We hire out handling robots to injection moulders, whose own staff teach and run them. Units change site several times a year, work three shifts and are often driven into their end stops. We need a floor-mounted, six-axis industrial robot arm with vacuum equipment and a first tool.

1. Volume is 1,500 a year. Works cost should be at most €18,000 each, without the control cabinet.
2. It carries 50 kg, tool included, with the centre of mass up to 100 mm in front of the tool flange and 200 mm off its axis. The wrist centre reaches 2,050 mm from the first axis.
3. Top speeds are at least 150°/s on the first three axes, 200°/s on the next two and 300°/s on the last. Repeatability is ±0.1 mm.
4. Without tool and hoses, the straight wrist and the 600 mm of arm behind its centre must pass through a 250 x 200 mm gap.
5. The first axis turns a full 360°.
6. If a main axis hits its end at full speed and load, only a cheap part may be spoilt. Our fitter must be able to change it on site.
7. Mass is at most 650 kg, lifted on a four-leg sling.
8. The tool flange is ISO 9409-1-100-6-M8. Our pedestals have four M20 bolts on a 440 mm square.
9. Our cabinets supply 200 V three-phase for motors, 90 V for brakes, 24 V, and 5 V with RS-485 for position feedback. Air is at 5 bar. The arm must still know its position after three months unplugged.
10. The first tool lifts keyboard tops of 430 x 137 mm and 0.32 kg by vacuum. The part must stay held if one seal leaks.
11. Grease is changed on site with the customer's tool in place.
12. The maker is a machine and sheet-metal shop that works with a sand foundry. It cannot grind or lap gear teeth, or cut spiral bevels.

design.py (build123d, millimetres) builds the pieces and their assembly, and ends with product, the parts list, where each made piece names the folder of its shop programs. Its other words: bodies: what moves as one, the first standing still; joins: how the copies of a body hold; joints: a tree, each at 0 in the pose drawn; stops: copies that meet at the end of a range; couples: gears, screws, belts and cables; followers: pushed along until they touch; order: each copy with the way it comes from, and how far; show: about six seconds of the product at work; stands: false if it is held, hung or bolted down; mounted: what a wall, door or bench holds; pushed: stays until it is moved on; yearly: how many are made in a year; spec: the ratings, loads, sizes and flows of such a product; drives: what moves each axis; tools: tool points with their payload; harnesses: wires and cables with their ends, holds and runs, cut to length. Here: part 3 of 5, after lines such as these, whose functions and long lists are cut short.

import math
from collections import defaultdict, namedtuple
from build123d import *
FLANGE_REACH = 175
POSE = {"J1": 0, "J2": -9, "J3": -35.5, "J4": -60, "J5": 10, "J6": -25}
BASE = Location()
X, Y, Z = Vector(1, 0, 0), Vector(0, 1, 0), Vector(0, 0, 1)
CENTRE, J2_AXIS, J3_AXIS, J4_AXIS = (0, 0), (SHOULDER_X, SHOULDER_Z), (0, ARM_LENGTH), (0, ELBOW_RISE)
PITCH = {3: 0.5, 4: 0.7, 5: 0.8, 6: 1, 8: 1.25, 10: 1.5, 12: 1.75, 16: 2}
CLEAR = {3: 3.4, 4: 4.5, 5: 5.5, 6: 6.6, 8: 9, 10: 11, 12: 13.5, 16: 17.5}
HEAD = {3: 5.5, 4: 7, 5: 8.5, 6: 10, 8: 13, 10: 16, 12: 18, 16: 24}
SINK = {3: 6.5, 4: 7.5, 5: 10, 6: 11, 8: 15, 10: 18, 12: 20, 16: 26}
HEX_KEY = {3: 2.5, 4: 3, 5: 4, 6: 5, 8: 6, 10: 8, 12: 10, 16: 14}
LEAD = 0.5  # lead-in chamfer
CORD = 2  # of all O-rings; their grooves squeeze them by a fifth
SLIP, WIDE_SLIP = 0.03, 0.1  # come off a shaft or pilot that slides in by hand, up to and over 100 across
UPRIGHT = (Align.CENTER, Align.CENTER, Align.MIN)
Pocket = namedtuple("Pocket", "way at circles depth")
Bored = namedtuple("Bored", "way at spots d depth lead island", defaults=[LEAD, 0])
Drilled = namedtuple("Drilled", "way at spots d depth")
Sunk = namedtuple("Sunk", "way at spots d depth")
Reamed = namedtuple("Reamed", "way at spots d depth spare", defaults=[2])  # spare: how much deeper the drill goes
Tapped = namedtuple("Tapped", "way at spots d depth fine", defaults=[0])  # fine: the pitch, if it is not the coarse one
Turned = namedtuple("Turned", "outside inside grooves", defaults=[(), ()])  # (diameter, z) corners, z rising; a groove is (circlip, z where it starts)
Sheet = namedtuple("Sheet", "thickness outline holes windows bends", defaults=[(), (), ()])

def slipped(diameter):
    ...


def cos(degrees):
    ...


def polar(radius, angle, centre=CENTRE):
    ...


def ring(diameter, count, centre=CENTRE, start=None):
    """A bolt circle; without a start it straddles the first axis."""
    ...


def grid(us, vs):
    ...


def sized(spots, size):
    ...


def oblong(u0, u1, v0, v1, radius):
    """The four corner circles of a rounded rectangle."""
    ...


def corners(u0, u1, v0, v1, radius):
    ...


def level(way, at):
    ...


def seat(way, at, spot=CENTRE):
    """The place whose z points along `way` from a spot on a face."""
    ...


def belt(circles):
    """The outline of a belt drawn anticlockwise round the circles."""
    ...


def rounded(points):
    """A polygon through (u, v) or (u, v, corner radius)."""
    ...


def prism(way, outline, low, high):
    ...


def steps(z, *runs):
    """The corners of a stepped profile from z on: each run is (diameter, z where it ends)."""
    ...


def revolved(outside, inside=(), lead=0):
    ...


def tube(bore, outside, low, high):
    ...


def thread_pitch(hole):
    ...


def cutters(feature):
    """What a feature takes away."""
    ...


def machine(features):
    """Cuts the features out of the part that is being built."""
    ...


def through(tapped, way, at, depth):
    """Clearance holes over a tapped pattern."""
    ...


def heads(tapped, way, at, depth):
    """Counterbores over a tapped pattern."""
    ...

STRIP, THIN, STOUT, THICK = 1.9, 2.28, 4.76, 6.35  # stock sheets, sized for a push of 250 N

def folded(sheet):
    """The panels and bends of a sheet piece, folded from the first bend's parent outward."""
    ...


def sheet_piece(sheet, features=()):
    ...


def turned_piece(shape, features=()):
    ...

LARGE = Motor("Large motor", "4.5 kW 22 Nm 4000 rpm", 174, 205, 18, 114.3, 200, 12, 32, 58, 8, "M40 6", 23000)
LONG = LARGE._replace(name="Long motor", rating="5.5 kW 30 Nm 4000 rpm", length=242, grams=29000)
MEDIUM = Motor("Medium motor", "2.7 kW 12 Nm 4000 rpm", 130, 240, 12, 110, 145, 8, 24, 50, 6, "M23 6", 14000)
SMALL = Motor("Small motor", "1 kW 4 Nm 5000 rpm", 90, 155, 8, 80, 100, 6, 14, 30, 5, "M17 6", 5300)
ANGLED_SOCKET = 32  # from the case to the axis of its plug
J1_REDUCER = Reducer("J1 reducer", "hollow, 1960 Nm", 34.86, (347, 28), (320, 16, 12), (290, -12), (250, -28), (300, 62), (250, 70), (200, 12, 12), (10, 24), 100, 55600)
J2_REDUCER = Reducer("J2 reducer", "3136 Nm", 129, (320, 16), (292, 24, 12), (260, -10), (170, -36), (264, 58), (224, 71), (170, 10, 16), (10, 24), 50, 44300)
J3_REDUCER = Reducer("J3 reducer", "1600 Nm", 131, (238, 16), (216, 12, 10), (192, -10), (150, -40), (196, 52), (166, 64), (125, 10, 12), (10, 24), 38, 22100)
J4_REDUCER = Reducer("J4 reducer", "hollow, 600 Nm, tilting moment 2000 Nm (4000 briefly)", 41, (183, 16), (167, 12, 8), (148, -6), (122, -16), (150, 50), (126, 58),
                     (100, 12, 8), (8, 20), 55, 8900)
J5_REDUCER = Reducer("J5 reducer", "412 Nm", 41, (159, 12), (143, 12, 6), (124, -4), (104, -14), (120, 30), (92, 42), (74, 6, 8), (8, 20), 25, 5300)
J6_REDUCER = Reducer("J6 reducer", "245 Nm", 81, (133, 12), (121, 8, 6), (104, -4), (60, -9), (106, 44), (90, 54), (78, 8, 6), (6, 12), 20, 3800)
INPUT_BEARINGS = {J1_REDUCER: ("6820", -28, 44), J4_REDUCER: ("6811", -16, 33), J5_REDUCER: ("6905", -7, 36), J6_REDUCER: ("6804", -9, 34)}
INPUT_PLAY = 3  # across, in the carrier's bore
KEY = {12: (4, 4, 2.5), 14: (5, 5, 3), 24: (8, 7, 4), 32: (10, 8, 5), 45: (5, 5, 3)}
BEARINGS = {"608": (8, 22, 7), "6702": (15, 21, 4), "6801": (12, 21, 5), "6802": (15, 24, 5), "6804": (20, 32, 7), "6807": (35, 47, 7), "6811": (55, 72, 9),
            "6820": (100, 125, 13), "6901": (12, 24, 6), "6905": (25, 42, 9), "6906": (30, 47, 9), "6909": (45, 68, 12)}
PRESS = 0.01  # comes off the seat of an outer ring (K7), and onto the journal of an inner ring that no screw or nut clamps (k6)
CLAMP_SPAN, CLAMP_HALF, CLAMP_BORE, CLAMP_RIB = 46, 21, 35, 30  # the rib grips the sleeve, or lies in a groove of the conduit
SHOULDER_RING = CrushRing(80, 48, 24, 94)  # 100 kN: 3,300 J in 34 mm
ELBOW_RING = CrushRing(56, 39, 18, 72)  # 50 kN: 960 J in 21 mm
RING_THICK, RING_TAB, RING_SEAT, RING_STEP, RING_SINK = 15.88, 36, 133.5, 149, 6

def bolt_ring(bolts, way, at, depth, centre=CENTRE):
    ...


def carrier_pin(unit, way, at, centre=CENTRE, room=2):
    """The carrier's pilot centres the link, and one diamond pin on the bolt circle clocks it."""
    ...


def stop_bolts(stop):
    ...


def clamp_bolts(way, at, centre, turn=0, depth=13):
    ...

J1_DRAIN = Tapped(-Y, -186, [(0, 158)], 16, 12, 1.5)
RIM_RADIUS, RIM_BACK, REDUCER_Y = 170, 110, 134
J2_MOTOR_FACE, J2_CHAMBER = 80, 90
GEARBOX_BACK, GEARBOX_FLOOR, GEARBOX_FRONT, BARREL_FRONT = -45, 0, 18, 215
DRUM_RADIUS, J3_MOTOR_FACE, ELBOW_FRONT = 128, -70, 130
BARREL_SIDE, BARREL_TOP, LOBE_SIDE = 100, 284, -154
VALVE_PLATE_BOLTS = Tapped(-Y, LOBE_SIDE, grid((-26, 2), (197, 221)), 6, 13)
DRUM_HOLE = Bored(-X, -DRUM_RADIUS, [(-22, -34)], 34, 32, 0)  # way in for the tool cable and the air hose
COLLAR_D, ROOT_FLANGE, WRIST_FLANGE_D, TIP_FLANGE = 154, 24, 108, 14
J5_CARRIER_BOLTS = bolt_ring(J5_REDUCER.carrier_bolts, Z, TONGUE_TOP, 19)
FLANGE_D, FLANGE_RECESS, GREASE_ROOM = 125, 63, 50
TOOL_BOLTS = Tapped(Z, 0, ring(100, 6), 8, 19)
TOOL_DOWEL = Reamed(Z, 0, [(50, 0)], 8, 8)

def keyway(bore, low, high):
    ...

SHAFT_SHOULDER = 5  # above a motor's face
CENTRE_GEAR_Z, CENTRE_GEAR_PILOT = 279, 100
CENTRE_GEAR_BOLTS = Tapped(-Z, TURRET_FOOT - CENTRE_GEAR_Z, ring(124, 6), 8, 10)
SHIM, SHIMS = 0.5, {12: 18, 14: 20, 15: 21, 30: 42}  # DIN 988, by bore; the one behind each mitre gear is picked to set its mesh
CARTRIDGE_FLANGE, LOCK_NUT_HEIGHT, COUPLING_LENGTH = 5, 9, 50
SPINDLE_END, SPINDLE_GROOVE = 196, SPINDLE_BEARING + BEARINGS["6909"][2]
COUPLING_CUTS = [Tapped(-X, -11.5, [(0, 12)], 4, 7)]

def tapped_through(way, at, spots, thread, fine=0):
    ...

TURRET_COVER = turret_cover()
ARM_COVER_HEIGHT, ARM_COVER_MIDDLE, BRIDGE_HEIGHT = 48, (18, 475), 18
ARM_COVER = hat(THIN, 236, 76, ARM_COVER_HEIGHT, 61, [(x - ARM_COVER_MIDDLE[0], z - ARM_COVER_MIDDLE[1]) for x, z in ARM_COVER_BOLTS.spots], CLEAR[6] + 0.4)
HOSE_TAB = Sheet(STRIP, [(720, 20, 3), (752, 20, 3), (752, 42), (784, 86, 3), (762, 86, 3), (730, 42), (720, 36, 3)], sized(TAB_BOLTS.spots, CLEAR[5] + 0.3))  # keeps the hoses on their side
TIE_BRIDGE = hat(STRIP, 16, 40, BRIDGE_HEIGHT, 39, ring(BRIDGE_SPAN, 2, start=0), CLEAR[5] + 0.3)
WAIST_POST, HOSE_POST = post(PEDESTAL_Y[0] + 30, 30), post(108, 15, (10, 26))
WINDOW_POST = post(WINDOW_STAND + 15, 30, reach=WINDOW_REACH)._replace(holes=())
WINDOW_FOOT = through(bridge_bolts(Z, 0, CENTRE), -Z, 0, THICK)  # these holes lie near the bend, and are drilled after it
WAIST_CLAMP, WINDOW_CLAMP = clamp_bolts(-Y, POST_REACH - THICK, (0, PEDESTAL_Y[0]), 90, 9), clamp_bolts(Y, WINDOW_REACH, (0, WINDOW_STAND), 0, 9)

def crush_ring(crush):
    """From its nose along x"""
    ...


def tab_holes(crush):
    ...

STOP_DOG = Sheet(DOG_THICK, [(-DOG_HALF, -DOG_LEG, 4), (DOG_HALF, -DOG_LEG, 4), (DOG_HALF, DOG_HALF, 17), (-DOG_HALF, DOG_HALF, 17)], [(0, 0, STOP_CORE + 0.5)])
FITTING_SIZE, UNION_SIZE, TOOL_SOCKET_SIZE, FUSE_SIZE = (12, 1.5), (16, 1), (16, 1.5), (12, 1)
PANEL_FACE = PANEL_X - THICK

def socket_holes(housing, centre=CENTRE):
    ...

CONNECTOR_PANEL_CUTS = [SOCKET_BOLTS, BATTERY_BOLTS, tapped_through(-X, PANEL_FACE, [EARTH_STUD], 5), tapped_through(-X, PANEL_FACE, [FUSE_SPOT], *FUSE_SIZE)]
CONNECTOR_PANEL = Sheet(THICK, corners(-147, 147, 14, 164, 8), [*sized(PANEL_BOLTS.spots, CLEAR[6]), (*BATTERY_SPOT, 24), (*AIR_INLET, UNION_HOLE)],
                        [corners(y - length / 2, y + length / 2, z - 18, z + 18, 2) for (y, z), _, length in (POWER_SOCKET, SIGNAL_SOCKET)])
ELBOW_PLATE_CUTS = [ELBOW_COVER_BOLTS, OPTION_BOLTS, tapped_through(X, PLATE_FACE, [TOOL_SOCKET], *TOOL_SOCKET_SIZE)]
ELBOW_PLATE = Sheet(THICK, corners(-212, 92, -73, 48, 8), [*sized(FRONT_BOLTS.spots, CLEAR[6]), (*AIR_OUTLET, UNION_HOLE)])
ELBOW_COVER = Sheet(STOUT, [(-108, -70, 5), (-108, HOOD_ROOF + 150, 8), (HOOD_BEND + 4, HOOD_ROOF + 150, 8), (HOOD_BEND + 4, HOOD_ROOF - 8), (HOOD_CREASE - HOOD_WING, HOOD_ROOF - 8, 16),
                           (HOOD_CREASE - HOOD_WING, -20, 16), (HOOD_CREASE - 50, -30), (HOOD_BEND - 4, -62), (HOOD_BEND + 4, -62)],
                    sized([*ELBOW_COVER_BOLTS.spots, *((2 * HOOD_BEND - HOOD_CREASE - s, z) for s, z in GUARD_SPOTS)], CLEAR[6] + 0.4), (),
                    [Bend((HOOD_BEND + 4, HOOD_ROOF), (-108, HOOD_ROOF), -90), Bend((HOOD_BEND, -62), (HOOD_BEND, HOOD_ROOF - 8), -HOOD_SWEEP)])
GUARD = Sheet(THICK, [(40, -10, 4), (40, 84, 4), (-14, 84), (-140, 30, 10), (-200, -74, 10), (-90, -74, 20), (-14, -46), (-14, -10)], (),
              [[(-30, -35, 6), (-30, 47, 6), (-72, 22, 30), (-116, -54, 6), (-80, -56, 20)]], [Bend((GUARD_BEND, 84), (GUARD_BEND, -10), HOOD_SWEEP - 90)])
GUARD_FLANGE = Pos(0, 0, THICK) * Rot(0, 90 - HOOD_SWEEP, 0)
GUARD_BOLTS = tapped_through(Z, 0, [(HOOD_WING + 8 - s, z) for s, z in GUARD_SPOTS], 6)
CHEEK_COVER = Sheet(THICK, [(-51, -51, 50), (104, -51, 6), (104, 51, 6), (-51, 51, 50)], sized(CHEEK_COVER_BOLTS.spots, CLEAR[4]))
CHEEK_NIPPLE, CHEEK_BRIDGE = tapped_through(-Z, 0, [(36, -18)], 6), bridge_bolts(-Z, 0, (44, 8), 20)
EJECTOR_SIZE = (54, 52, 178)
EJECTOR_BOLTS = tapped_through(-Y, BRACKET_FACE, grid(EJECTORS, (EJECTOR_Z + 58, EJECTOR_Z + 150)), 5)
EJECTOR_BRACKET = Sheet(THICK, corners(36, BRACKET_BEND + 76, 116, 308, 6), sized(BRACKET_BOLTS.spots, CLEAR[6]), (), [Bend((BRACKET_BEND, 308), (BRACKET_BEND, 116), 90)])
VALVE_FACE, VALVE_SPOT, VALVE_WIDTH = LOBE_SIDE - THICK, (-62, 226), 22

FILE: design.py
VALVE_BOLTS = tapped_through(-Y, VALVE_FACE, [(VALVE_SPOT[0] + u, VALVE_SPOT[1] + 22) for u in (-20, 20)], 4)
VALVE_PLATE = Sheet(THICK, [(14, 186, 5), (14, 272, 5), (-150, 272, 5), (-150, 218, 5), (-60, 218), (-38, 186, 5)], sized(VALVE_PLATE_BOLTS.spots, CLEAR[6]))


def laid_sheet(sheet, plane, features):
    """A sheet piece whose flat lies in a plane of its link."""
    with BuildPart() as part:
        add([plane * solid for solid in folded(sheet)])
        machine(features)
    return part.part


def make_turret_cover():
    return sheet_piece(TURRET_COVER)


def make_arm_cover():
    return sheet_piece(ARM_COVER)


def make_tie_bridge():
    return sheet_piece(TIE_BRIDGE)


def make_hose_tab():
    return sheet_piece(HOSE_TAB)


def make_waist_post():
    return sheet_piece(WAIST_POST, [WAIST_CLAMP])


def make_window_post():
    return sheet_piece(WINDOW_POST, [WINDOW_FOOT, WINDOW_CLAMP])


def make_stop_dog():
    return sheet_piece(STOP_DOG)


def make_shoulder_stop():
    return sheet_piece(crush_ring(SHOULDER_RING), tab_holes(SHOULDER_RING))


def make_elbow_stop():
    return sheet_piece(crush_ring(ELBOW_RING), tab_holes(ELBOW_RING))


def make_hose_post():
    return sheet_piece(HOSE_POST)


def make_connector_panel():
    return laid_sheet(CONNECTOR_PANEL, level(X, PANEL_FACE), CONNECTOR_PANEL_CUTS)


def make_elbow_plate():
    return laid_sheet(ELBOW_PLATE, level(X, ELBOW_FRONT), ELBOW_PLATE_CUTS)


def make_elbow_cover():
    return sheet_piece(ELBOW_COVER)


def make_encoder_guard():
    with BuildPart() as guard:
        add(folded(GUARD))
        add([GUARD_FLANGE * hole for hole in cutters(GUARD_BOLTS)], mode=Mode.SUBTRACT)
    return guard.part


def make_cheek_cover():
    return sheet_piece(CHEEK_COVER, [CHEEK_NIPPLE, CHEEK_BRIDGE])


def make_ejector_bracket():
    return laid_sheet(EJECTOR_BRACKET, level(Y, -BARREL_SIDE), [EJECTOR_BOLTS])


def make_valve_plate():
    return laid_sheet(VALVE_PLATE, level(Y, LOBE_SIDE), [VALVE_BOLTS])


# ---------------------------------------------------------------- keyboard tool, about the flange's face, x along J6

ADAPTER_THICK, TOOL_BACK, TOOL_FACE, NEST_FACE = 22, -80, -90, -100
ADAPTER = oblong(TOOL_BACK, 64, -64, 64, 8)
ADAPTER_BOLTS = Tapped(-Y, TOOL_BACK, grid([ADAPTER_THICK / 2], (-48, -16, 16, 48)), 8, 18)
ADAPTER_CUTS = [heads(TOOL_BOLTS, X, ADAPTER_THICK, 9), through(TOOL_BOLTS, X, ADAPTER_THICK - 9, 13), Bored(X, ADAPTER_THICK, [CENTRE], 50, 13),
                Bored(-X, 0, [CENTRE], FLANGE_RECESS, 10),
                Reamed(X, ADAPTER_THICK, TOOL_DOWEL.spots, 8, ADAPTER_THICK + 1), ADAPTER_BOLTS]
CENTRING_RING = Turned(steps(-5.5, (FLANGE_RECESS - SLIP, 10)), steps(-5.5, (50, 10)))
TOOL_PLATE = oblong(-64, 212, -145, 292, 15)
NEST = oblong(-36, 148, -204, 226, 18)
KEYBOARD = (-46, 91, -208, 222)
# Four foam rings, each squeezed by a third, hold the keyboard with 300 N at -60 kPa
VACUUM_PORTS, FOAM_RING = grid([50], (-128, -72, 84, 140)), (40, 50, 3)
RING_SEATS = Bored(-Y, NEST_FACE, VACUUM_PORTS, FOAM_RING[1] + 1, 2, 0)
PORT_GROOVES = Sunk(Y, TOOL_FACE, VACUUM_PORTS, 19, 0.8 * CORD)
NEST_BOLTS = Tapped(Y, TOOL_FACE, grid((-26, 120), (-70, 205)), 6, 13)
NEST_STUDS = Tapped(-Y, NEST_FACE, [(96, -188 + 18 * k) for k in range(18)], 3, 6.8)
TOOL_PINS = Tapped(-Y, TOOL_FACE, [*grid((-7, 31, 62, 101, 132, 170), [253]), (166, -109)], 5, 12)
HOSE_ARM_BOLTS = Tapped(Y, TOOL_BACK, [(-46, -128), (-12, -128)], 6, 13)
COCK_BOLT = Tapped(Y, TOOL_BACK, [(-50, 165)], 8, 13)
VACUUM_THREADS = Tapped(Y, TOOL_BACK, VACUUM_PORTS, FITTING_SIZE[0], 14, FITTING_SIZE[1])
TOOL_PLATE_CUTS = [Pocket(-Y, TOOL_FACE, oblong(-78, -40, -55, 150, 12), 10.5),  # clears the J6 reducer
                   heads(ADAPTER_BOLTS, -Y, TOOL_FACE, 1), through(ADAPTER_BOLTS, -Y, TOOL_FACE + 1, 9), TOOL_PINS,
                   Drilled(-Y, TOOL_FACE, [(-40, 270), (190, 270), (190, -22), (190, -121)], 20, 11),  # take the mould's guide pins
                   Drilled(-Y, TOOL_FACE, [(-41, 235), (80, 262), (192, -82)], 5, 11),
                   through(NEST_BOLTS, Y, TOOL_BACK, 10), HOSE_ARM_BOLTS, COCK_BOLT, VACUUM_THREADS]
NEST_CUTS = [RING_SEATS, PORT_GROOVES, Pocket(-Y, NEST_FACE, oblong(106, 165, -2, 188, 10), 8), Drilled(-Y, NEST_FACE, [(128, -112)], 20, 11),
             Drilled(-Y, NEST_FACE, grid([128], (-155, 9)), 5, 11), Drilled(-Y, NEST_FACE + 2, VACUUM_PORTS, 6, 9), NEST_STUDS,
             NEST_BOLTS, Sunk(Y, TOOL_FACE, ADAPTER_BOLTS.spots, 15, 7.2)]
HOSE_ARM_TIP, HOSE_ARM_Z = WRIST_FLANGE_D / 2 + 4 - FLANGE_REACH, -155  # it clears the wrist's flange with J5 square, wherever J6 stands
HOSE_ARM = Sheet(THICK, [(0, -116, 5), (-66, -116, 5), (-78, HOSE_ARM_Z + 15), (HOSE_ARM_TIP, HOSE_ARM_Z + 15, 6), (HOSE_ARM_TIP, HOSE_ARM_Z - 15, 6), (-45, HOSE_ARM_Z - 15, 10), (0, -142, 5)],
                 [*sized(HOSE_ARM_BOLTS.spots, CLEAR[6]), (HOSE_ARM_TIP + 38, HOSE_ARM_Z, 8)])


def milled_plate(way, circles, low, high, features):
    with BuildPart() as plate:
        extrude(level(way, low) * belt(circles), high - low, way)
        machine(features)
    return plate.part


def make_tool_adapter():
    return milled_plate(X, ADAPTER, 0, ADAPTER_THICK, ADAPTER_CUTS)


def make_centring_ring():
    return turned_piece(CENTRING_RING)


def make_tool_plate():
    return milled_plate(Y, TOOL_PLATE, TOOL_FACE, TOOL_BACK, TOOL_PLATE_CUTS)


def make_vacuum_nest():
    return milled_plate(Y, NEST, NEST_FACE, TOOL_FACE, NEST_CUTS)


def make_hose_arm():
    return sheet_piece(HOSE_ARM)


# ---------------------------------------------------------------- encoder, on a motor's rear face, z pointing away from it

# The bead of silicone under the cap and round the socket is not drawn
BOARD_D, BOARD_Z, BOARD_THICK, BOARD_HOLE = 58, 10, 1.6, 3.2
ENCODER_PINS = {1: "+5V", 2: "GND", 3: "A", 4: "B", 5: "+6V", 6: "GND", 8: "SCREEN"}
BOARD_SPOTS, CAP_SPOTS = ring(46, 2), ring(77, 3, start=60)
SOCKET_X = 22.5
SOCKET_LEGS, LEG_HOLE = grid([SOCKET_X], (-5.6, 5.6)), 1.6
CAP_D, CAP_FLANGE, CAP_HEIGHT, CAP_WALL = 68, 85, 32, 2.5
SOCKET_Z, SOCKET_MOUTH = BOARD_Z + BOARD_THICK + 8, 50
# The brass holder centres the magnet on the rotor's tail, and keeps it off the steel.
ROTOR_TAIL, MAGNET, MAGNET_Z = (10, 3), (6, 2.5), 5.5
MAGNET_HOLDER = Turned(steps(0.5, (12, 7.5)), steps(0.5, (ROTOR_TAIL[0] + SLIP, ROTOR_TAIL[1]), (0, MAGNET_Z), (MAGNET[0] + SLIP, 7.5)))


def cap_skin():
    d, w = CAP_D, CAP_WALL
    return revolved([(CAP_FLANGE, 0), (CAP_FLANGE, w), (d + 2, w), (d, w + 1), (d - 2, CAP_HEIGHT - 4), (d - 4.5, CAP_HEIGHT - 1.2), (d - 10, CAP_HEIGHT)])


def cap_rooms():
    """The cap's inside, the notch for the socket and the screw holes."""
    d, top = CAP_D - 2 * CAP_WALL, CAP_HEIGHT - CAP_WALL
    notch = prism(X, rounded([(-7.8, 0), (7.8, 0), (7.3, SOCKET_Z + 8.3), (-7.3, SOCKET_Z + 8.3)]), 25, 45)
    return [revolved([(d + 0.2, 0), (d - 2, top - 1.5), (d - 5, top)]), notch, *(prism(Z, belt([(*spot, CLEAR[3] / 2)]), 0, CAP_WALL) for spot in CAP_SPOTS)]


def make_encoder_cap():
    with BuildPart() as cap:
        add(cap_skin())
        add(cap_rooms(), mode=Mode.SUBTRACT)
    return cap.part


def make_magnet_holder():
    return turned_piece(MAGNET_HOLDER)


def make_encoder_board():
    with BuildPart() as board:
        with BuildSketch():
            Circle(BOARD_D / 2)
            with Locations(*BOARD_SPOTS):
                Circle(BOARD_HOLE / 2, mode=Mode.SUBTRACT)
            with Locations(*SOCKET_LEGS):
                Circle(LEG_HOLE / 2, mode=Mode.SUBTRACT)
        extrude(amount=BOARD_THICK)
    return board.part


# ---------------------------------------------------------------- bought: servo motors


def o_ring_bore(pilot):
    return round(pilot + 3)


def o_ring_groove(pilot):
    """In a face at z = 0 that looks along z."""
    return tube(o_ring_bore(pilot) - 0.8, o_ring_bore(pilot) + 2 * CORD + 0.8, -0.8 * CORD, 0)

def apothem(motor):
    return min(motor.side / 2 - 1, (motor.pcd - HEAD[motor.bolt]) / 2 - 2)


def power_socket_z(motor):
    return 24 - motor.length


def power_mouth(motor):
    """The J1 motor has an angled socket, so that its plug lies along the case, inside the turret's cover."""
    if motor is LARGE:
        return Pos(apothem(motor) + ANGLED_SOCKET, 0, power_socket_z(motor) + ANGLED_SOCKET - 12)
    return seat(X, apothem(motor) + 10, (0, power_socket_z(motor)))


def motor_threads(motor):
    return [Tapped(-Z, -motor.length - BOARD_Z, BOARD_SPOTS, 3, 8), Tapped(-Z, -motor.length, CAP_SPOTS, 3, 7)]


def shaft_thread(motor):
    return Tapped(Z, motor.reach, [CENTRE], motor.end_screw, 2.4 * motor.end_screw)


def motor_bearing(motor):
    """Bore, outside and width."""
    return motor.shaft + 4, 2 * motor.shaft + 8, 10


def make_motor_case(motor):
    bore, outside, width = motor_bearing(motor)
    room, rear = 2 * apothem(motor) - 10, -motor.length
    with BuildPart() as case:
        with BuildSketch():
            RectangleRounded(motor.side, motor.side, motor.side / 10)
        extrude(amount=-motor.flange)
        with BuildSketch():
            RegularPolygon(apothem(motor), 8, major_radius=False, rotation=22.5)
        extrude(amount=rear)
        Cylinder(slipped(motor.pilot) / 2, 4, align=UPRIGHT)
        add([prism(Z, belt([(*spot, 3)]), rear - BOARD_Z, rear) for spot in BOARD_SPOTS])
        add(prism(X, belt([(0, power_socket_z(motor), 12)]), apothem(motor), power_mouth(motor).position.X))
        if motor is LARGE:
            add(power_mouth(motor) * revolved(steps(-38, (40, 0)), lead=2))
        add(revolved(steps(rear, (11, rear + 3), (outside, rear + 3 + width), (room, -10 - width), (outside, -10), (bore + 0.1, 4))), mode=Mode.SUBTRACT)
        add(o_ring_groove(motor.pilot), mode=Mode.SUBTRACT)
        machine([Sunk(Z, 0, ring(motor.pcd, 4), CLEAR[motor.bolt], motor.flange), *motor_threads(motor)])
    return case.part


def make_motor_stator(motor):
    room, low = 2 * apothem(motor) - 10, round(-0.68 * motor.length)
    return turned_piece(Turned(steps(low, (room - 10, low + 12), (room, -35), (room - 10, -23)), steps(low, (round(0.6 * room) + 1, -23))))


def make_motor_brake(motor):
    low = 16 - motor.length
    return turned_piece(Turned(steps(low, (2 * apothem(motor) - 10, low + 16), (1.5 * apothem(motor), low + 28)), steps(low, (motor.shaft + 5, low + 28))))


def make_motor_bearing(motor):
    bore, outside, width = motor_bearing(motor)
    return turned_piece(Turned(steps(0, (outside, width)), steps(0, (bore + 0.04, width))))


def make_motor_rotor(motor):
    journal, _, width = motor_bearing(motor)
    rear, (key, height, depth) = -motor.length, KEY[motor.shaft]
    with BuildPart() as rotor:
        add(revolved(steps(rear - ROTOR_TAIL[1], (ROTOR_TAIL[0], rear + 3.5), (journal, round(-0.68 * motor.length) + 12), (round(0.6 * (2 * apothem(motor) - 10)), -35),
                           (journal + 6, -10.05 - width), (journal, SHAFT_SHOULDER), (motor.shaft, motor.reach)), lead=LEAD))
        add(prism(X, belt([(0, SHAFT_SHOULDER + 2 + key / 2, key / 2), (0, motor.reach - 2 - key / 2, key / 2)]), motor.shaft / 2 - depth, motor.shaft / 2 - depth + height))
        machine([shaft_thread(motor)])
    return rotor.part


# ---------------------------------------------------------------- bought: two-stage cycloidal reducers


def reducer_bore(unit):
    return (unit.body[0] + unit.carrier[0]) // 2


def reducer_stack(unit):
    """The width of each main bearing, disc and oil seal, which follow each other from z = 0."""
    return unit.body[1] // 5


def crank_spots(unit):
    """Three crankshafts and, between them, three posts of the carrier; their diameter."""
    return ring((unit.input + unit.back[0]) / 2, 6, start=0), round((unit.back[0] - unit.input) / 4)


def carrier_holes(unit):
    if unit is J5_REDUCER:
        return [heads(J5_CARRIER_BOLTS, -Z, unit.back[1], 8), through(J5_CARRIER_BOLTS, -Z, unit.back[1], 60)]
    return [bolt_ring(unit.carrier_bolts, Z, unit.carrier[1], round(1.75 * unit.carrier_bolts[2]) + 1)]


def carrier_bore(unit, end):
    """Each input bearing sits against a shoulder toward the middle."""
    if unit not in INPUT_BEARINGS:
        return steps(unit.back[1], (unit.input + INPUT_PLAY, end))
    number, first, second = INPUT_BEARINGS[unit]
    (_, outside, width), (_, land) = BEARINGS[number], ring_lands(number)
    return steps(unit.back[1], (outside, first + width), (land, first + width + 2), (unit.input + INPUT_PLAY, second - 2), (land, second), (outside, end))


def carrier_seal(unit):
    """What the O-ring in the carrier's face closes in: the bore, at J5 the through bolts too, and at J6 the flange's grease room."""
    return {J5_REDUCER: 82, J6_REDUCER: GREASE_ROOM + 4}.get(unit, carrier_bore(unit, 0)[-1][0] + 2)


def j1_case_threads():
    return Tapped(-Z, 0, ring(J1_REDUCER.bolts[0], J1_REDUCER.bolts[1], start=0), 12, J1_REDUCER.flange[1])


def make_reducer_case(unit):
    bolts = bolt_ring(unit.bolts, -Z, 0, unit.flange[1])
    with BuildPart() as case:
        add(revolved(steps(unit.pilot[1], (slipped(unit.pilot[0]), 0), unit.flange, (slipped(unit.body[0]), unit.body[1])),
                     steps(unit.pilot[1], (unit.back[0] + 1, 0), (reducer_bore(unit), unit.body[1])), LEAD))
        add(seat(-Z, 0) * o_ring_groove(unit.pilot[0]), mode=Mode.SUBTRACT)
        machine([j1_case_threads() if unit is J1_REDUCER else Sunk(-Z, 0, bolts.spots, CLEAR[bolts.d], bolts.depth)])
    return case.part


def make_reducer_carrier(unit):
    w, (spots, d) = reducer_stack(unit), crank_spots(unit)
    spigot = [(60 - SLIP, unit.carrier[1] + 3)] if unit is J5_REDUCER else []
    outside = steps(unit.back[1], (unit.back[0], 0.5 * (unit.carrier[0] > unit.back[0])), (slipped(unit.carrier[0]), unit.carrier[1]), *spigot)
    with BuildPart() as carrier:
        add(revolved(outside, carrier_bore(unit, outside[-1][1]), LEAD))
        add(tube(0, unit.body[0], w, 3 * w), mode=Mode.SUBTRACT)
        add([prism(Z, belt([(*spot, d / 2)]), w, 3 * w) for spot in spots[1::2]])
        add([prism(Z, belt([(*spot, d / 2 - 2)]), 0, 3.3 * w) for spot in spots[::2]], mode=Mode.SUBTRACT)
        add(Pos(0, 0, unit.carrier[1]) * o_ring_groove(carrier_seal(unit)), mode=Mode.SUBTRACT)
        machine([*carrier_holes(unit), carrier_pin(unit, Z, unit.carrier[1], room=0)])
    return carrier.part


def make_reducer_disc(unit):
    """Its lobes, which the pins in the case follow, are drawn coarsely and without their throw"""
    w, (spots, d), radius = reducer_stack(unit), crank_spots(unit), reducer_bore(unit) / 2 - 0.3
    with BuildPart() as disc:
        with BuildSketch(Plane.XY.offset(0.4)):
            Circle(radius)
            Circle(unit.input / 2 + 1, mode=Mode.SUBTRACT)
            with PolarLocations(1.02 * radius, 29):
                Circle(radius / 16, mode=Mode.SUBTRACT)
            with Locations(*spots):
                Circle(d / 2, mode=Mode.SUBTRACT)
        extrude(amount=w - 0.8)
        machine(carrier_holes(unit)[1:])
    return disc.part


def make_reducer_crank(unit):
    w, d = reducer_stack(unit), crank_spots(unit)[1]
    return turned_piece(Turned(steps(0, (d - 4, w), (d, 3 * w), (d - 4, 3.3 * w))))


def make_reducer_bearing(unit):
    return turned_piece(Turned(steps(0, (reducer_bore(unit), reducer_stack(unit))), steps(0, (slipped(unit.carrier[0]) + 0.05, reducer_stack(unit)))))


def make_oil_seal(shaft, outside, width):
    with BuildPart() as seal:
        add(tube(shaft, outside, 0, width))
        add(tube(shaft + (outside - shaft) / 3, outside - (outside - shaft) / 3, 0, width * 2 / 3), mode=Mode.SUBTRACT)
    return seal.part


def make_reducer_seal(unit):
    """Its lip is drawn unstretched, an eighth of its section into the carrier."""
    return make_oil_seal(unit.carrier[0] - round((reducer_bore(unit) - unit.carrier[0]) / 7, 1), reducer_bore(unit), reducer_stack(unit))


J5_INPUT_WALL, J6_INPUT_WALL, J2_INPUT_END, J3_INPUT_END = 6, 29.5, 40, 32
# The input gear's bores, and its keyway (bore, from, to)
INPUT_GEARS = {
    J1_REDUCER: (steps(CENTRE_GEAR_BOLTS.at - 6, (90, 60)), None),
    J2_REDUCER: (steps(J2_MOTOR_FACE + SHAFT_SHOULDER - REDUCER_Y, (LONG.shaft, 6), (CLEAR[LONG.end_screw], J2_INPUT_END)), (LONG.shaft, -50, 6)),
    J3_REDUCER: (steps(J3_MOTOR_FACE + SHAFT_SHOULDER - REDUCER_Y, (MEDIUM.shaft, -152), (CLEAR[MEDIUM.end_screw], J3_INPUT_END)), (MEDIUM.shaft, -200, -152)),
    J4_REDUCER: (steps(-45, (45, SPINDLE_END - BARREL_FRONT + 0.5), (35, 45)), (45, -46, SPINDLE_END - BARREL_FRONT)),
    J5_REDUCER: (steps(-13, (SINK[5], J5_INPUT_WALL), (CLEAR[5], J5_INPUT_WALL + 3.5), (14, 50)), (14, 10, 51)),
    J6_REDUCER: (steps(-14, (12, J6_INPUT_WALL - 3.5), (CLEAR[5], J6_INPUT_WALL), (SINK[5], 44)), (12, -15, 25.5)),
}


def make_reducer_input(unit):
    bores, key = INPUT_GEARS[unit]
    flange = [(CENTRE_GEAR_PILOT - SLIP, CENTRE_GEAR_BOLTS.at), (142, unit.back[1] - 1)] if unit is J1_REDUCER else []
    shank = [(unit.input, bores[-1][1])]
    if unit in INPUT_BEARINGS:
        number, first, second = INPUT_BEARINGS[unit]
        shank = [(unit.input + 4, first), (unit.input, second + BEARINGS[number][2]), (unit.input + 4, bores[-1][1])]
    with BuildPart() as gear:
        add(revolved(steps(bores[0][1], *flange, *shank), bores, LEAD))
        if key:
            add(keyway(*key), mode=Mode.SUBTRACT)
        else:
            machine([CENTRE_GEAR_BOLTS])
    return gear.part


def ball_track(number):
    """The radius of the balls' circle, and of a ball."""
    bore, outside, _ = BEARINGS[number]
    return (bore + outside) / 4, 0.14 * (outside - bore)


def make_input_race(unit):
    """The inner ring of an input bearing."""
    number = INPUT_BEARINGS[unit][0]
    track, ball = ball_track(number)
    with BuildPart() as race:
        add(make_inner_ring(number))
        with Locations((0, 0, BEARINGS[number][2] / 2)):
            Torus(track, ball + SLIP, mode=Mode.SUBTRACT)
    return race.part


def make_input_bearing(unit):
    """The outer ring with its balls."""
    number = INPUT_BEARINGS[unit][0]
    (_, outside, width), (track, ball) = BEARINGS[number], ball_track(number)
    with BuildPart() as outer:
        add(revolved(steps(0, (outside, width)), steps(0, (ring_lands(number)[1], width)), 0.3))
        with Locations((0, 0, width / 2)), PolarLocations(track, round(1.7 * track / ball)):
            Sphere(ball)
    return outer.part


# ---------------------------------------------------------------- bought: standard parts


def hexagon(across_flats, low, high):
    return prism(Z, Face(Wire.make_polygon(ring(across_flats / cos(30), 6))), low, high)


def make_screw(thread, length):
    with BuildPart() as screw:
        add(revolved([(0.85 * thread, -length), (thread, 0.075 * thread - length), (thread, 0), (HEAD[thread], 0), (HEAD[thread], 0.9 * thread), (0.88 * HEAD[thread], thread)]))
        add(hexagon(HEX_KEY[thread], 0.45 * thread, thread), mode=Mode.SUBTRACT)
    return screw.part


WASHERS = {6: (11, 1.6), 8: (15, 1.6), 12: (20, 2)}  # outside and thickness


def make_washer_screw(thread, length):
    outside, thickness = WASHERS[thread]
    with BuildPart() as screw:
        add([Pos(0, 0, thickness) * make_screw(thread, length), tube(0, outside, 0, thickness)])
    return screw.part


def make_set_screw(size=4):
    with BuildPart() as screw:
        add(revolved([(size - 1, -size), (size, 0.5 - size), (size, 0)]))
        add(hexagon(size / 2, -0.4 * size, 0), mode=Mode.SUBTRACT)
    return screw.part


def make_grease_plug():
    return make_set_screw(6)


def make_drain_plug():
    with BuildPart() as plug:
        add(revolved(steps(-8, (J1_DRAIN.d, 0)), lead=LEAD))
        add(hexagon(8, -4, 0), mode=Mode.SUBTRACT)
    return plug.part


NUT_HEIGHT, EARTH_RING = 4.7, 0.8


def make_earth_nut():
    with BuildPart() as nut:
        add(hexagon(8, 0, NUT_HEIGHT))
        Cylinder(2.5, 20, mode=Mode.SUBTRACT)
    return nut.part


def ring_lands(number):
    """The inner ring's outside and the outer ring's bore."""
    bore, outside, _ = BEARINGS[number]
    return bore + 0.32 * (outside - bore), bore + 0.72 * (outside - bore)


def make_inner_ring(number):
    bore, _, width = BEARINGS[number]
    with BuildPart() as inner:
        add(revolved(steps(0, (ring_lands(number)[0], width)), steps(0, (bore, width)), 0.3))
    return inner.part


def make_outer_ring(number):
    (_, outside, width), (inner, land) = BEARINGS[number], ring_lands(number)
    with BuildPart() as outer:
        add(revolved(steps(0, (outside, width)), steps(0, (land, 0.3), (inner + 0.06, width - 0.3), (land, width)), 0.3))
    return outer.part


def make_circlip(clip):
    """It is drawn as it sits in its groove."""
    side = 1 if clip.root < clip.seat else -1
    lug = 0.7 * clip.band
    track = clip.root / 2 + side * (lug + 0.3)
    eyes = [polar(track, k * math.degrees(math.asin(1.6 * lug / track))) for k in (-1, 1)]
    with BuildPart() as circlip:
        with BuildSketch():
            Circle(clip.root / 2 + max(side * clip.band, 0))
            Circle(clip.root / 2 + min(side * clip.band, 0), mode=Mode.SUBTRACT)
            with Locations((track, 0)):
                Rectangle(track, 3.2 * lug, mode=Mode.SUBTRACT)
            with Locations(*eyes):
                Circle(lug)
                Circle(lug / 2.4, mode=Mode.SUBTRACT)
        extrude(amount=clip.thickness)
    return circlip.part


WIDE_WASHER = (4.3, 12, 1)


def make_wide_washer():
    with BuildPart() as washer:
        add(tube(*WIDE_WASHER[:2], 0, WIDE_WASHER[2]))
    return washer.part


def make_o_ring(bore):
    with BuildPart() as o_ring:
        Torus((bore + CORD) / 2, CORD / 2)
    return o_ring.part


def make_key(width, length):
    with BuildPart() as key:
        extrude(Plane.YZ * belt([(0, 0, width / 2), (0, length - width, width / 2)]), width, X)
    return key.part


def make_dowel(diameter, length):
    return turned_piece(Turned(steps(0, (diameter, length))))


def make_diamond_pin(diameter, length):
    """The lower half is p6, and pressed in. The head bears along y only, on two lands a quarter of its diameter wide."""
    across, along = 0.4 * diameter, 0.7 * diameter
    with BuildPart() as pin:
        add(revolved(steps(0, (diameter + 2 * PRESS, length / 2), (slipped(diameter), length)), lead=LEAD))
        with BuildSketch(Plane.XY.offset(length / 2)):
            Circle(diameter)
            Polygon((across, 0), (0, along), (-across, 0), (0, -along), align=None, mode=Mode.SUBTRACT)
        extrude(amount=length / 2, mode=Mode.SUBTRACT)
    return pin.part


def make_lock_nut():
    with BuildPart() as nut:
        add(revolved([(38, 0), (45, 2), (45, LOCK_NUT_HEIGHT)], steps(0, (30, LOCK_NUT_HEIGHT))))
        with PolarLocations(22.5, 4):
            Box(4, 5, LOCK_NUT_HEIGHT, align=UPRIGHT, mode=Mode.SUBTRACT)
        add(Rot(0, 0, 45) * seat(X, 19.5, (0, 5.5)) * hexagon(2.5, 0, 4), mode=Mode.SUBTRACT)  # socket of the locking screw
    return nut.part


def make_shim(bore):
    return turned_piece(Turned(steps(0, (SHIMS[bore], SHIM)), steps(0, (bore + 0.1, SHIM))))


def make_eyebolt():
    with BuildPart() as eye:
        add(revolved([*steps(-27, (16, 0), (35, 6)), (22, 13)]))
        with Locations((0, 0, 33)):
            Torus(24.5, 7, rotation=(90, 0, 0))
    return eye.part


def make_grease_nipple():
    with BuildPart() as nipple:
        add(revolved([*steps(-4, (6, 0), (4.5, 7)), (6.5, 9), (4, 12)]))
        add(hexagon(7, 0, 4))
    return nipple.part


CLAMP_OUTLINE, CLAMP_PLATE = oblong(-29.5, 29.5, -15, 15, 8), 3


def make_clamp_body():
    with BuildPart() as clamp:
        extrude(belt(CLAMP_OUTLINE), 2 * CLAMP_HALF, Z)
        middle = [(0, CLAMP_HALF)]
        machine([Bored(Y, 15, middle, CLAMP_BORE, 14, 1), Bored(-Y, -15, middle, CLAMP_BORE, 14, 1), Sunk(Y, 1, middle, CLAMP_RIB, 2), through(clamp_bolts(Z, 0, CENTRE), -Z, 0, 2 * CLAMP_HALF)])
    return clamp.part


def make_clamp_plate():
    return milled_plate(Z, CLAMP_OUTLINE, 0, CLAMP_PLATE, [through(clamp_bolts(Z, 0, CENTRE), -Z, 0, CLAMP_PLATE)])


def make_encoder_magnet():
    return turned_piece(Turned(steps(0, MAGNET)))


def make_encoder_socket():
    with BuildPart() as socket:
        add(prism(X, rounded(corners(-7, 7, BOARD_Z + BOARD_THICK, SOCKET_Z + 8, 0.5)), 17, 36))
        add(prism(X, rounded(corners(-7, 7, 0.3, SOCKET_Z, 0.5)), 32, 36))
        add(seat(X, 0, (0, SOCKET_Z)) * tube(9, 12, 36, SOCKET_MOUTH))
    return socket.part


def make_panel_socket(housing):
    outline = lambda beyond, half, radius: oblong(-housing.span / 2 - beyond, housing.span / 2 + beyond, -half, half, radius)
    with BuildPart() as socket:
        extrude(belt(outline(5, 21.5, 4)), 4, Z)
        extrude(belt(outline(-5, 21.5, 4)), 29, Z)
        extrude(belt(outline(-10, 17, 2)), 14, -Z)
        machine([Pocket(Z, 29, outline(-9, 17.5, 2), 16), Sunk(Z, 4, socket_holes(housing), CLEAR[4], 4)])
    return socket.part


FUSE_DEPTH = 30


def make_fuse_holder():
    return turned_piece(Turned(steps(-FUSE_DEPTH, (10, -9), (FUSE_SIZE[0], 0), (15, 3), (13, 11))))


SADDLE_FOOT, SADDLE_RADIUS, SADDLE_CENTRE = 3, 12, 21


def make_tie_mount():
    with BuildPart() as mount:
        extrude(belt(oblong(-11, 11, -8, 8, 2)), 14, Z)
        add(prism(X, belt([(0, SADDLE_CENTRE, SADDLE_RADIUS)]), -11, 11), mode=Mode.SUBTRACT)
        add(revolved([(CLEAR[5], 0), (CLEAR[5], SADDLE_FOOT), (9.5, SADDLE_FOOT), (9.5, 14)]), mode=Mode.SUBTRACT)
        with Locations((0, 0, 8.5)):
            Box(5.5, 16, 1.6, mode=Mode.SUBTRACT)
    return mount.part


def make_cable_bushing():
    return turned_piece(Turned(steps(-26, (DRUM_HOLE.d + 0.6, 0), (40, 2)), steps(-26, (28, 2))))


CELL_SPOTS, BATTERY_DEPTH = grid((-17.5, 17.5), (-17.5, 17.5)), 66
BATTERY_LID_BOLT = Tapped(Z, BATTERY_DEPTH, [CENTRE], 4, 12)


def make_battery_box():
    with BuildPart() as box:
        extrude(belt(oblong(-38, 38, -38, 38, 12)), BATTERY_DEPTH, Z)
        extrude(belt([(0, -46, 8), (0, 46, 8)]), 4, Z)
        add(tube(0, 22, -8, 0))
        machine([Sunk(Z, BATTERY_DEPTH, CELL_SPOTS, 34.4, 61.5), Sunk(Z, 4, ring(92, 2), CLEAR[4], 4), BATTERY_LID_BOLT])
    return box.part


def make_battery_lid():
    return milled_plate(Z, oblong(-38, 38, -38, 38, 12), 0, 4, [through(BATTERY_LID_BOLT, Z, 4, 4)])


def make_cell():
    return turned_piece(Turned(steps(0, (34, 60), (9, 61.5))))


# ---------------------------------------------------------------- bought: air and vacuum

HOSE_D, FITTING_HEIGHT, FITTING_THREAD, UNION_THREAD, UNION_NUT = 8, 20, 9, 15, 5
SILENCER_Z, VACUUM_Z, EJECTOR_SINK = 26, 88, 7.5


def push_in(plane):
    """A push-in hose socket that stands on a plane."""
    return [plane * hexagon(15, 0, 9), plane * revolved(steps(9, (14, FITTING_HEIGHT - 3), (11, FITTING_HEIGHT - 2), (14, FITTING_HEIGHT)), steps(9, (5, FITTING_HEIGHT)))]


def make_hose_fitting():
    with BuildPart() as fitting:
        add([tube(0, FITTING_SIZE[0], -FITTING_THREAD, 0), *push_in(Location())])
        Cylinder(2.5, 60, mode=Mode.SUBTRACT)
    return fitting.part


def make_bulkhead_union():
    """It has a push-in socket on each side of the plate."""
    with BuildPart() as union:
        add([*push_in(Location()), hexagon(19, 0, UNION_NUT), tube(0, UNION_SIZE[0], -UNION_THREAD, 0), push_in(seat(-Z, 0))[1]])
        Cylinder(2.5, 60, mode=Mode.SUBTRACT)
    return union.part


def make_union_nut():
    with BuildPart() as nut:
        add(hexagon(19, -UNION_NUT, 0))
        Cylinder(UNION_SIZE[0] / 2, 20, mode=Mode.SUBTRACT)
    return nut.part


def make_tool_socket():
    with BuildPart() as socket:
        add([tube(0, TOOL_SOCKET_SIZE[0], -FITTING_THREAD, 0), hexagon(19, 0, 4), tube(0, 12, 4, 14)])
    return socket.part


def ejector_ports():
    d, fine = FITTING_SIZE
    return [Tapped(Z, EJECTOR_SIZE[2], [(0, -30)], d, 12, fine), Tapped(-Y, -EJECTOR_SIZE[1] - 14, [(0, VACUUM_Z)], d, 12, fine)]


def make_ejector():
    """Its back is y = 0 and its foot z = 0; air goes in at the top and leaves through the silencer."""
    width, depth, height = EJECTOR_SIZE
    with BuildPart() as ejector:
        extrude(belt(oblong(-width / 2, width / 2, -depth, 0, 4)), height, Z)
        add(seat(-Y, -depth, (0, SILENCER_Z)) * revolved(steps(0, (28, 6), (41, 170)), lead=2))
        add(seat(-Y, -depth, (0, VACUUM_Z)) * hexagon(34, 0, 14))
        grooves = [Pocket(-Y, -depth, [(u, -2, 1.2), (u, height + 2, 1.2)], 1.5) for u in (-20, 20)]
        machine([*ejector_ports(), *grooves, Sunk(-Y, -depth - 170, [(0, SILENCER_Z), *ring(25, 6, (0, SILENCER_Z))], 9, 30),
                 Sunk(-Y, -depth, [(0, 58), (0, 150)], CLEAR[5], depth), Sunk(-Y, -depth, [(0, 58), (0, 150)], SINK[5], EJECTOR_SINK)])
    return ejector.part


VALVE_HEIGHT = 44
VALVE_PORTS = [seat(way, z, (x, -VALVE_WIDTH / 2)) for way, x, z in ((-Z, -10, 0), (Z, -12, VALVE_HEIGHT), (Z, 12, VALVE_HEIGHT))]


def make_valve():
    """Its back is y = 0 and its foot z = 0; the solenoid is at the rear."""
    with BuildPart() as valve:
        extrude(belt(oblong(-38, 38, -VALVE_WIDTH, 0, 2)), VALVE_HEIGHT, Z)
        extrude(level(Z, 2) * belt(oblong(-84, -36, 1 - VALVE_WIDTH, -1, 2)), VALVE_HEIGHT + 8, Z)
        add([solid for port in VALVE_PORTS for solid in push_in(port)])
        machine([Sunk(Y, 0, [(-20, 22), (20, 22)], CLEAR[4], VALVE_WIDTH)])
    return valve.part


BRANCH_LENGTH, BRANCH_SPREAD = 50, 8.5


def make_branch():
    """A Y fitting: the hose comes in at z = 0, and two leave at the top."""
    with BuildPart() as branch:
        add(tube(0, 18, 0, 20))
        loft([level(Z, 16) * belt([(-1, 0, 9.5), (1, 0, 9.5)]), level(Z, 28) * belt([(-BRANCH_SPREAD, 0, 9.5), (BRANCH_SPREAD, 0, 9.5)])])
        add([Pos(side * BRANCH_SPREAD, 0) * tube(0, 18, 28, BRANCH_LENGTH) for side in (-1, 1)])
    return branch.part


def make_blanking_cap():
    with BuildPart() as cap:
        extrude(belt(oblong(-28, 28, -38, 38, 5)), 4, Z)
        extrude(belt(oblong(-22, 22, -26, 26, 5)), 18, Z)
        machine([Sunk(Z, 4, [(0, -32), (0, 32)], CLEAR[4], 4)])
    return cap.part


def make_foam_ring():
    with BuildPart() as foam:
        add(tube(*FOAM_RING[:2], 0, FOAM_RING[2]))
    return foam.part


def make_bumper():
    return turned_piece(Turned(steps(-8, (5, 0), (14, 24))))


COCK_PORTS = [seat(X, 11, (0, 13)), seat(Z, 24)]


def make_cock():
    with BuildPart() as cock:
        add([tube(0, 8, -8, 0), hexagon(22, 0, 24), seat(-X, 0, (0, 13)) * revolved(steps(0, (14, 22), (8, 44)))])
        add([solid for port in COCK_PORTS for solid in push_in(port)])
    return cock.part


KEY_PITCH = 18.4
# By row from the function keys down: key widths in pitches, a gap where negative
KEY_ROWS = [[1, -1, *[1] * 4, -0.5, *[1] * 4, -0.5, *[1] * 4, -0.25, 1, 1, 1], [*[1] * 13, 2, -0.25, 1, 1, 1, -0.25, *[1] * 4],
            [1.5, *[1] * 12, 1.5, -0.25, 1, 1, 1, -0.25, *[1] * 4], [1.75, *[1] * 11, 2.25, -3.5, 1, 1, 1],
            [2.25, *[1] * 10, 2.75, -1.25, 1, -1.25, *[1] * 4], [*[1.25] * 3, 6.25, *[1.25] * 4, -0.25, 1, 1, 1, -0.25, 2, 1]]


def make_keyboard():
    keys = []
    for row, widths in enumerate(KEY_ROWS):
        x, z = KEYBOARD[0] + 12 + row * KEY_PITCH + (6 if row else 0), KEYBOARD[2] + 8
        for width in widths:
            if width > 0:
                keys.append(Solid.make_box(KEY_PITCH - 4, 3, width * KEY_PITCH - 4, Plane((x + 2, NEST_FACE - 11, z + 2))))
            z += abs(width) * KEY_PITCH
    with BuildPart() as keyboard:
        extrude(level(Y, NEST_FACE) * belt(oblong(*KEYBOARD, 3)), 8, -Y)
        add(keys)
    return keyboard.part


# ---------------------------------------------------------------- parts list

YELLOW, BLACK, STEEL, ZINC, ALUMINIUM = "#e6d21e paint", "black paint", "steel", "zinc steel", "aluminium"
MADE = {
    ("cast iron", BLACK): ["Base"],
    ("ductile iron", YELLOW): ["Turret", "Upper arm"],
    ("aluminium A356", YELLOW): ["Elbow housing", "Forearm", "Wrist housing", "Fork"],  # in the T6 temper
    ("aluminium 6061-T6", YELLOW): ["Motor plate", "Forearm collar", "Cheek cover"],
    ("aluminium 6061-T6", BLACK): ["Wrist cover"],
    ("aluminium 6061-T6", ALUMINIUM): ["Tool adapter", "Centring ring", "Tool plate", "Vacuum nest", "Valve plate", "Hose arm"],
    ("aluminium 5052-H32", ALUMINIUM): ["Ejector bracket"],
    ("alloy steel 42CrMo4", STEEL): ["Centre gear", "J1 pinion", "J4 pinion", "J5 pinion", "Wrist wheel", "Cheek gear", "Idler gear"],
    ("case-hardening steel 16MnCr5", STEEL): ["J5 bevel pinion", "J6 bevel pinion", "J5 input bevel", "Short bevel"],
    ("steel C45", STEEL): ["Cable tube", "J4 spindle", "J5 hub", "Coupling", "Cartridge", "Cross sleeve", "Upright sleeve", "Idler pin",
                           "Cartridge spacer", "Sleeve spacer", "Large end washer", "Small end washer", "J5 quill", "Drive tube", "Spline bush", "Rear shaft", "Front shaft"],
    ("steel C45", "blackened steel"): ["Tool flange", "Stop cradle"],
    ("alloy steel 42CrMo4", "blackened steel"): ["Stop pin"],
    ("brass C360", "brass"): ["Magnet holder"],
    ("mild steel S235", YELLOW): ["Turret cover", "Arm cover", "Elbow cover", "Elbow plate", "Encoder guard"],
    ("mild steel S235", BLACK): ["Connector panel"],
    ("mild steel S235", ZINC): ["Waist post", "Window post", "Hose post", "Hose tab", "Stop bar"],
    ("structural steel S355", ZINC): ["Tie bridge", "Stop dog", "Shoulder stop", "Elbow stop"],
    ("PBT-GF30", "#b01820 plastic"): ["Encoder cap"],
    ("FR4", "green"): ["Encoder board"],
}
PIECES = {name: {"folder": name.lower().replace(" ", "_"), "material": material, "finish": finish} for (material, finish), names in MADE.items() for name in names}
PLACES, BODIES, JOINS, ORDER = defaultdict(list), defaultdict(list), [], []


def point(frame, *xyz):
    return [round(v, 4) for v in (frame * Pos(*xyz)).position]


def heading(frame, way=Z):
    return [round(v, 6) for v in (frame * Pos(way)).position - frame.position]


def female(*patterns):
    ends = [(p, seat(p.way, p.at, spot)) for p in patterns for spot in p.spots]
    return [{"male": False, "d": p.d, "pitch": thread_pitch(p), "from": point(at, 0, 0, 0), "to": point(at, 0, 0, -p.depth)} for p, at in ends]


def male(length, thread, fine=0):
    return [{"male": True, "d": thread, "pitch": fine or PITCH[thread], "from": [0, 0, 0], "to": [0, 0, -length]}]


def place(name, body, *places, **bought):
    """Enters copies of a piece on a body, and gives their names."""
    PIECES.setdefault(name, bought)
    names = [f"{name}-{len(PLACES[name]) + k + 1}" for k in range(len(places))]
    PLACES[name] += places
    BODIES[body] += names
    return names


def bring(names, frame, travel):
    """A step of the order: they come along the frame's z, from its negative side if the travel is negative."""
    return {"put": names, "from": heading(frame, Z * math.copysign(1, travel)), "travel": abs(travel)}


def fit(name, body, frame, travel, **bought):
    return bring(place(name, body, frame, **bought), frame, travel)


def last(name):
    return f"{name}-{len(PLACES[name])}"


def join(name, other, how):
    JOINS.append([last(name), last(other), how])


def aside(group, first, *rest):
    """A sub-assembly that is built on the bench."""
    ORDER.append({"group": group, "steps": [{"put": first}, *rest]})
    return [f"@{group}"]


def over(frame, holes, height=0):
    return [frame * seat(holes.way, holes.at, spot) * Pos(0, 0, height) for spot in holes.spots]


def screw_in(name, body, frame, holes, height, travel, **bought):
    places = over(frame, holes, height)
    return bring(place(name, body, *places, **bought), places[0], travel)


def screws(body, frame, holes, grip, length, finish="blackened steel"):
    """Class 12.9, set with thread locker, which also seals those that reach into grease."""
    size = f"M{holes.d}x{length}"
    return screw_in(f"Screw {size}", body, frame, holes, grip, length + 2, bought=f"ISO4762 {size}", finish=finish)


def washer_screws(body, frame, holes, grip, length, washer="captive washer, ISO 10644"):
    size = f"M{holes.d}x{length}"
    return screw_in(f"Washer screw {size}", body, frame, holes, grip, length - 1, bought=f"socket cap screw {size} with {washer}", finish="blackened steel",
                    material="steel", threads=male(length - WASHERS[holes.d][1], holes.d))


def screws_from_side(body, frame, holes, grip, length):
    """Round a neck between two flanges, each screw is brought in from the side. Its washer spreads the load on the aluminium."""
    step = washer_screws(body, frame, holes, grip, length)
    outward = [level(holes.way, 0).from_local_coords(spot) * 2 for spot in holes.spots]
    return [{"put": [name], "path": [heading(frame, holes.way * step["travel"]), heading(frame, way)]} for name, way in zip(step["put"], outward)]


def nipples(body, frame, holes):
    return screw_in("Grease nipple", body, frame, holes, 0, 10, bought="grease nipple DIN 71412 A M6", finish=ZINC, material="steel", grams=3, threads=male(4, 6))


def plugs(body, frame, holes, sunk=0):
    return screw_in("Grease plug", body, frame, holes, -sunk, 10, bought="ISO4026 M6x6", finish="blackened steel")


def fittings(body, frame, holes):
    return screw_in("Hose fitting", body, frame, holes, 0, 14, bought="push-in fitting M12x1.5 for 8 mm hose", finish="nickel", material="brass", grams=16,
                    threads=male(FITTING_THREAD, *FITTING_SIZE))


def bulkhead(body, frame):
    d, fine = UNION_SIZE
    return [fit("Bulkhead union", body, frame, 25, bought="push-in bulkhead union M16x1 for 8 mm hose", finish="nickel", material="brass", grams=30, threads=male(UNION_THREAD, d, fine)),
            fit("Union nut", body, frame * Pos(0, 0, -THICK), -25, bought="bulkhead lock nut M16x1", finish="nickel", material="brass", threads=female(Tapped(Z, 0, [CENTRE], d, UNION_NUT, fine)))]


def shim(body, frame, bore, travel):
    """It lies under the face z = 0."""
    return fit(f"Shim {bore}", body, frame * Pos(0, 0, -SHIM), travel, bought=f"shim washer DIN 988 {bore} x {SHIMS[bore]} x {SHIM}", finish=STEEL, material="steel")


def hard_stops(name, body, frame, stops):
    work = []
    for stop in stops:
        work += [fit(name, body, frame * seat(Y, RING_SEAT, stop.spot) * Rot(0, 0, -stop.angle), 35), screws(body, frame, stop_bolts(stop), RING_THICK - RING_SINK, 20)]
    return work


def cable_clamp(body, frame, holes):
    at = midway(frame, holes)
    return [fit("Clamp body", body, at, 20, bought="pair of ribbed clamp halves for conduit of 35 mm", finish="black plastic", material="PA6"),
            fit("Clamp plate", body, at * Pos(0, 0, 2 * CLAMP_HALF), 10, bought="cover plate of the conduit clamp", finish=ZINC, material="steel"),
            screws(body, frame, holes, 2 * CLAMP_HALF + CLAMP_PLATE, 55)]


def dowels(body, piece, frame, holes, length):
    size = f"{holes.d}x{length}"
    step = screw_in(f"Dowel {size}", body, frame, holes, -holes.depth, length, bought=f"ISO2338 {size}")
    JOINS.extend([name, last(piece), "press"] for name in step["put"])
    return step


def diamond_pin(body, piece, frame, hole, length, centre=CENTRE):
    """Its relieved sides face the centre of the pilot or dowel that it works with, so their distance may scatter."""
    name, (spot,) = f"Diamond pin {hole.d}x{length}", hole.spots
    here, there = (seat(hole.way, hole.at, s).position for s in (spot, centre))
    step = fit(name, body, frame * Plane(here - hole.way * hole.depth, x_dir=here - there, z_dir=hole.way).location, length,
               bought=f"diamond locating pin {hole.d} x {length}, hardened and ground, shank p6", finish=STEEL, material="steel")
    join(name, piece, "press")
    return step


def pin_pair(body, piece, frame, holes, length):
    """A round dowel locates, and a diamond pin clocks."""
    first, second = (holes._replace(spots=[spot]) for spot in holes.spots)
    return [dowels(body, piece, frame, first, length), diamond_pin(body, piece, frame, second, length, *first.spots)]


def bearing(number, frame, travel, shaft, housing):
    """Shaft and housing are each (body, copy). The rings are pressed on and in with retaining compound; a shaft with no copy clamps its ring instead."""
    name = f"BEARING {number}" if number in ("608", "6802", "6901") else f"ball bearing {number}-2RS " + " x ".join(map(str, BEARINGS[number]))
    rings = [place(f"Bearing {number} {part}", body, frame, bought=name, finish=STEEL, material="steel")[0] for part, body in (("inner", shaft[0]), ("outer", housing[0]))]
    JOINS.extend([name, copy, "press"] for name, (_, copy) in zip(rings, (shaft, housing)) if copy)
    return bring(rings, frame, travel)


def circlip(body, frame, shape, travel):
    (clip, z), = shape.grooves
    return fit(f"Circlip {clip.seat}", body, frame * Pos(0, 0, z), travel, bought=f"circlip {clip.standard} {clip.seat} x {clip.thickness}", finish="blackened steel",
               material="spring steel", flexible=True)


def key(body, frame, slot):
    (_, low, radius), (_, high, _) = slot.circles
    size = f"{2 * radius:g}x{high - low + 2 * radius:g}"
    at = frame * Pos(slot.at - slot.depth, 0, low)
    return bring(place(f"Key {size}", body, at, bought=f"parallel key DIN 6885 A {2 * radius:g}x{size}", finish=STEEL, material="steel"), frame * seat(X, 0), 8)


def o_ring(body, frame, pilot):
    """It lies in a groove of the face z = 0, which looks along z."""
    bore = o_ring_bore(pilot)
    return fit(f"O-ring {bore}", body, frame * Pos(0, 0, -0.3 * CORD), 20, bought=f"ORING {bore}x{CORD}", material="rubber NBR")


def oil_seal(body, frame, sizes, travel=30):
    return fit(f"Oil seal {sizes[0]:.0f}", body, frame * Pos(0, 0, -sizes[2]), travel, bought="radial shaft seal NBR " + " x ".join(map(str, sizes)), finish="black rubber", material="rubber NBR")


def midway(frame, holes, height=0):
    """The place between two holes, with its x along them."""
    first, second = (spot.position for spot in over(BASE, holes, height))
    return frame * Plane((first + second) / 2, x_dir=first - second, z_dir=holes.way).location


def tie_bridge(body, frame, holes):
    return [fit("Tie bridge", body, midway(frame, holes, BRIDGE_HEIGHT - STRIP), 20), screws(body, frame, holes, STRIP, 10)]


def meshed(angle, teeth, toward, other_teeth):
    """The angle of a tooth of the gear that lies `toward` from one with a tooth at `angle`."""
    return toward + 180 + 180 / other_teeth - (angle - toward) * teeth / other_teeth


def servo(axis, motor, frame, link, shaft, phase=0, pinion=None):
    """A motor with its encoder, O-ring and pinion or coupling."""
    unit, rotor, rear = {"bought": f"AC servo motor 200 V {motor.rating} with 90 V brake", "material": "steel"}, frame * Rot(0, 0, phase), frame * seat(-Z, -motor.length)
    share = lambda part: round(motor.grams * part)
    parts = [*place(f"{motor.name} case", link, frame, **unit, finish=BLACK, grams=share(0.2), threads=female(*motor_threads(motor))),
             *place(f"{motor.name} stator", link, frame, **unit, finish="copper", grams=share(0.42)),
             *place(f"{motor.name} brake", link, frame, **unit, finish=ZINC, grams=share(0.14)),
             *place(f"{motor.name} bearing", f"{axis} motor bearings" if axis in ("J5", "J6") else link, frame * Pos(0, 0, -20), frame * Pos(0, 0, 3 - motor.length), **unit, finish=STEEL, grams=share(0.01)),
             *place(f"{motor.name} rotor", shaft, rotor, **unit, finish=STEEL, grams=share(0.22), threads=female(shaft_thread(motor)))]
    board = aside(f"{axis} encoder board", place("Encoder board", link, rear * Pos(0, 0, BOARD_Z)),
                  fit("Encoder socket", link, rear, 20, bought="M12 8-pin angled board socket, screened", finish="nickel", material="brass", grams=14))
    posts, lugs = motor_threads(motor)
    work = [fit("Magnet holder", shaft, rear, 15), fit("Encoder magnet", shaft, rear * Pos(0, 0, MAGNET_Z), 15, bought="MAGNET {}x{}".format(*MAGNET)),
            bring(board, rear, 20), screws(link, frame, posts, BOARD_THICK, 8),
            fit("Encoder cap", link, rear, 40), screws(link, frame, lugs, CAP_WALL, 8), o_ring(link, frame, motor.pilot)]
    join("Encoder socket", "Encoder board", "solder")
    join("Magnet holder", f"{motor.name} rotor", "glue")
    join("Encoder magnet", "Magnet holder", "glue")
    if pinion:
        washer, thick, length = ("Large end washer", 4, 20) if motor is LARGE else ("Small end washer", 2, 12)
        work += [fit(pinion, shaft, rotor, 60), fit(washer, shaft, rotor * Pos(0, 0, motor.reach + 0.5), 40), screws(shaft, rotor, shaft_thread(motor), thick + 0.5, length)]
    elif motor is SMALL:
        work += coupling(rotor * Pos(0, 0, SHAFT_SHOULDER))
    return bring(aside(f"{axis} motor", parts, *work), frame, -90)


def coupling(frame):
    return [fit("Coupling", "J6 shaft", frame, 30), screw_in("Set screw", "J6 shaft", frame, COUPLING_CUTS[0], -0.5, 10, bought="ISO4026 M4x4")]

def reducer(unit, frame, case, carrier, shaft, phase=0):
    """The parts of one reducer, on the bodies that carry its case, carrier and input gear."""
    bearings = "main and input bearings" if unit in INPUT_BEARINGS else "main bearings"
    name, w = {"bought": f"cycloidal reducer {unit.ratio}:1, {unit.rating}, with {bearings}", "material": "steel"}, reducer_stack(unit)
    output = frame * Rot(0, 0, POSE[unit.name[:2]])
    share, at = lambda part: round(unit.grams * part), lambda *layers: [output * Pos(0, 0, k * w) for k in layers]
    rings = [place(f"{unit.name} input {part}", body, output * Pos(0, 0, z), **name, finish="chrome")[0]
             for z in INPUT_BEARINGS.get(unit, ())[1:] for part, body in (("race", shaft), ("bearing", carrier))]
    return [*place(f"{unit.name} case", case, frame, **name, finish="blackened steel", grams=share(0.28), threads=female(j1_case_threads()) if unit is J1_REDUCER else []),
            *place(f"{unit.name} bearing", case, *at(0, 3), **name, finish="chrome"),
            *place(f"{unit.name} seal", case, *at(4), bought=name["bought"], material="rubber NBR", finish="black rubber"),
            *place(f"{unit.name} carrier", carrier, output, **name, finish=STEEL, grams=share(0.42), threads=[] if unit is J5_REDUCER else female(*carrier_holes(unit))),
            *place(f"{unit.name} disc", carrier, *at(1, 2), **name, finish=ZINC),
            *place(f"{unit.name} crank", carrier, *(output * Pos(*spot) for spot in crank_spots(unit)[0][::2]), **name, finish="chrome"),
            *place(f"{unit.name} input", shaft, frame * Rot(0, 0, phase), **name, finish=STEEL, threads=female(CENTRE_GEAR_BOLTS) if unit is J1_REDUCER else []), *rings]


def sealed_reducer(unit, frame, case, carrier, shaft, phase=0, *work):
    output = frame * Rot(0, 0, POSE[unit.name[:2]]) * Pos(0, 0, unit.carrier[1])
    return aside(unit.name, reducer(unit, frame, case, carrier, shaft, phase), o_ring(case, frame * seat(-Z, 0), unit.pilot[0]),
                 o_ring(carrier, output, carrier_seal(unit)), diamond_pin(carrier, f"{unit.name} carrier", output, carrier_pin(unit, Z, 0, room=0), unit.pin[1]), *work)
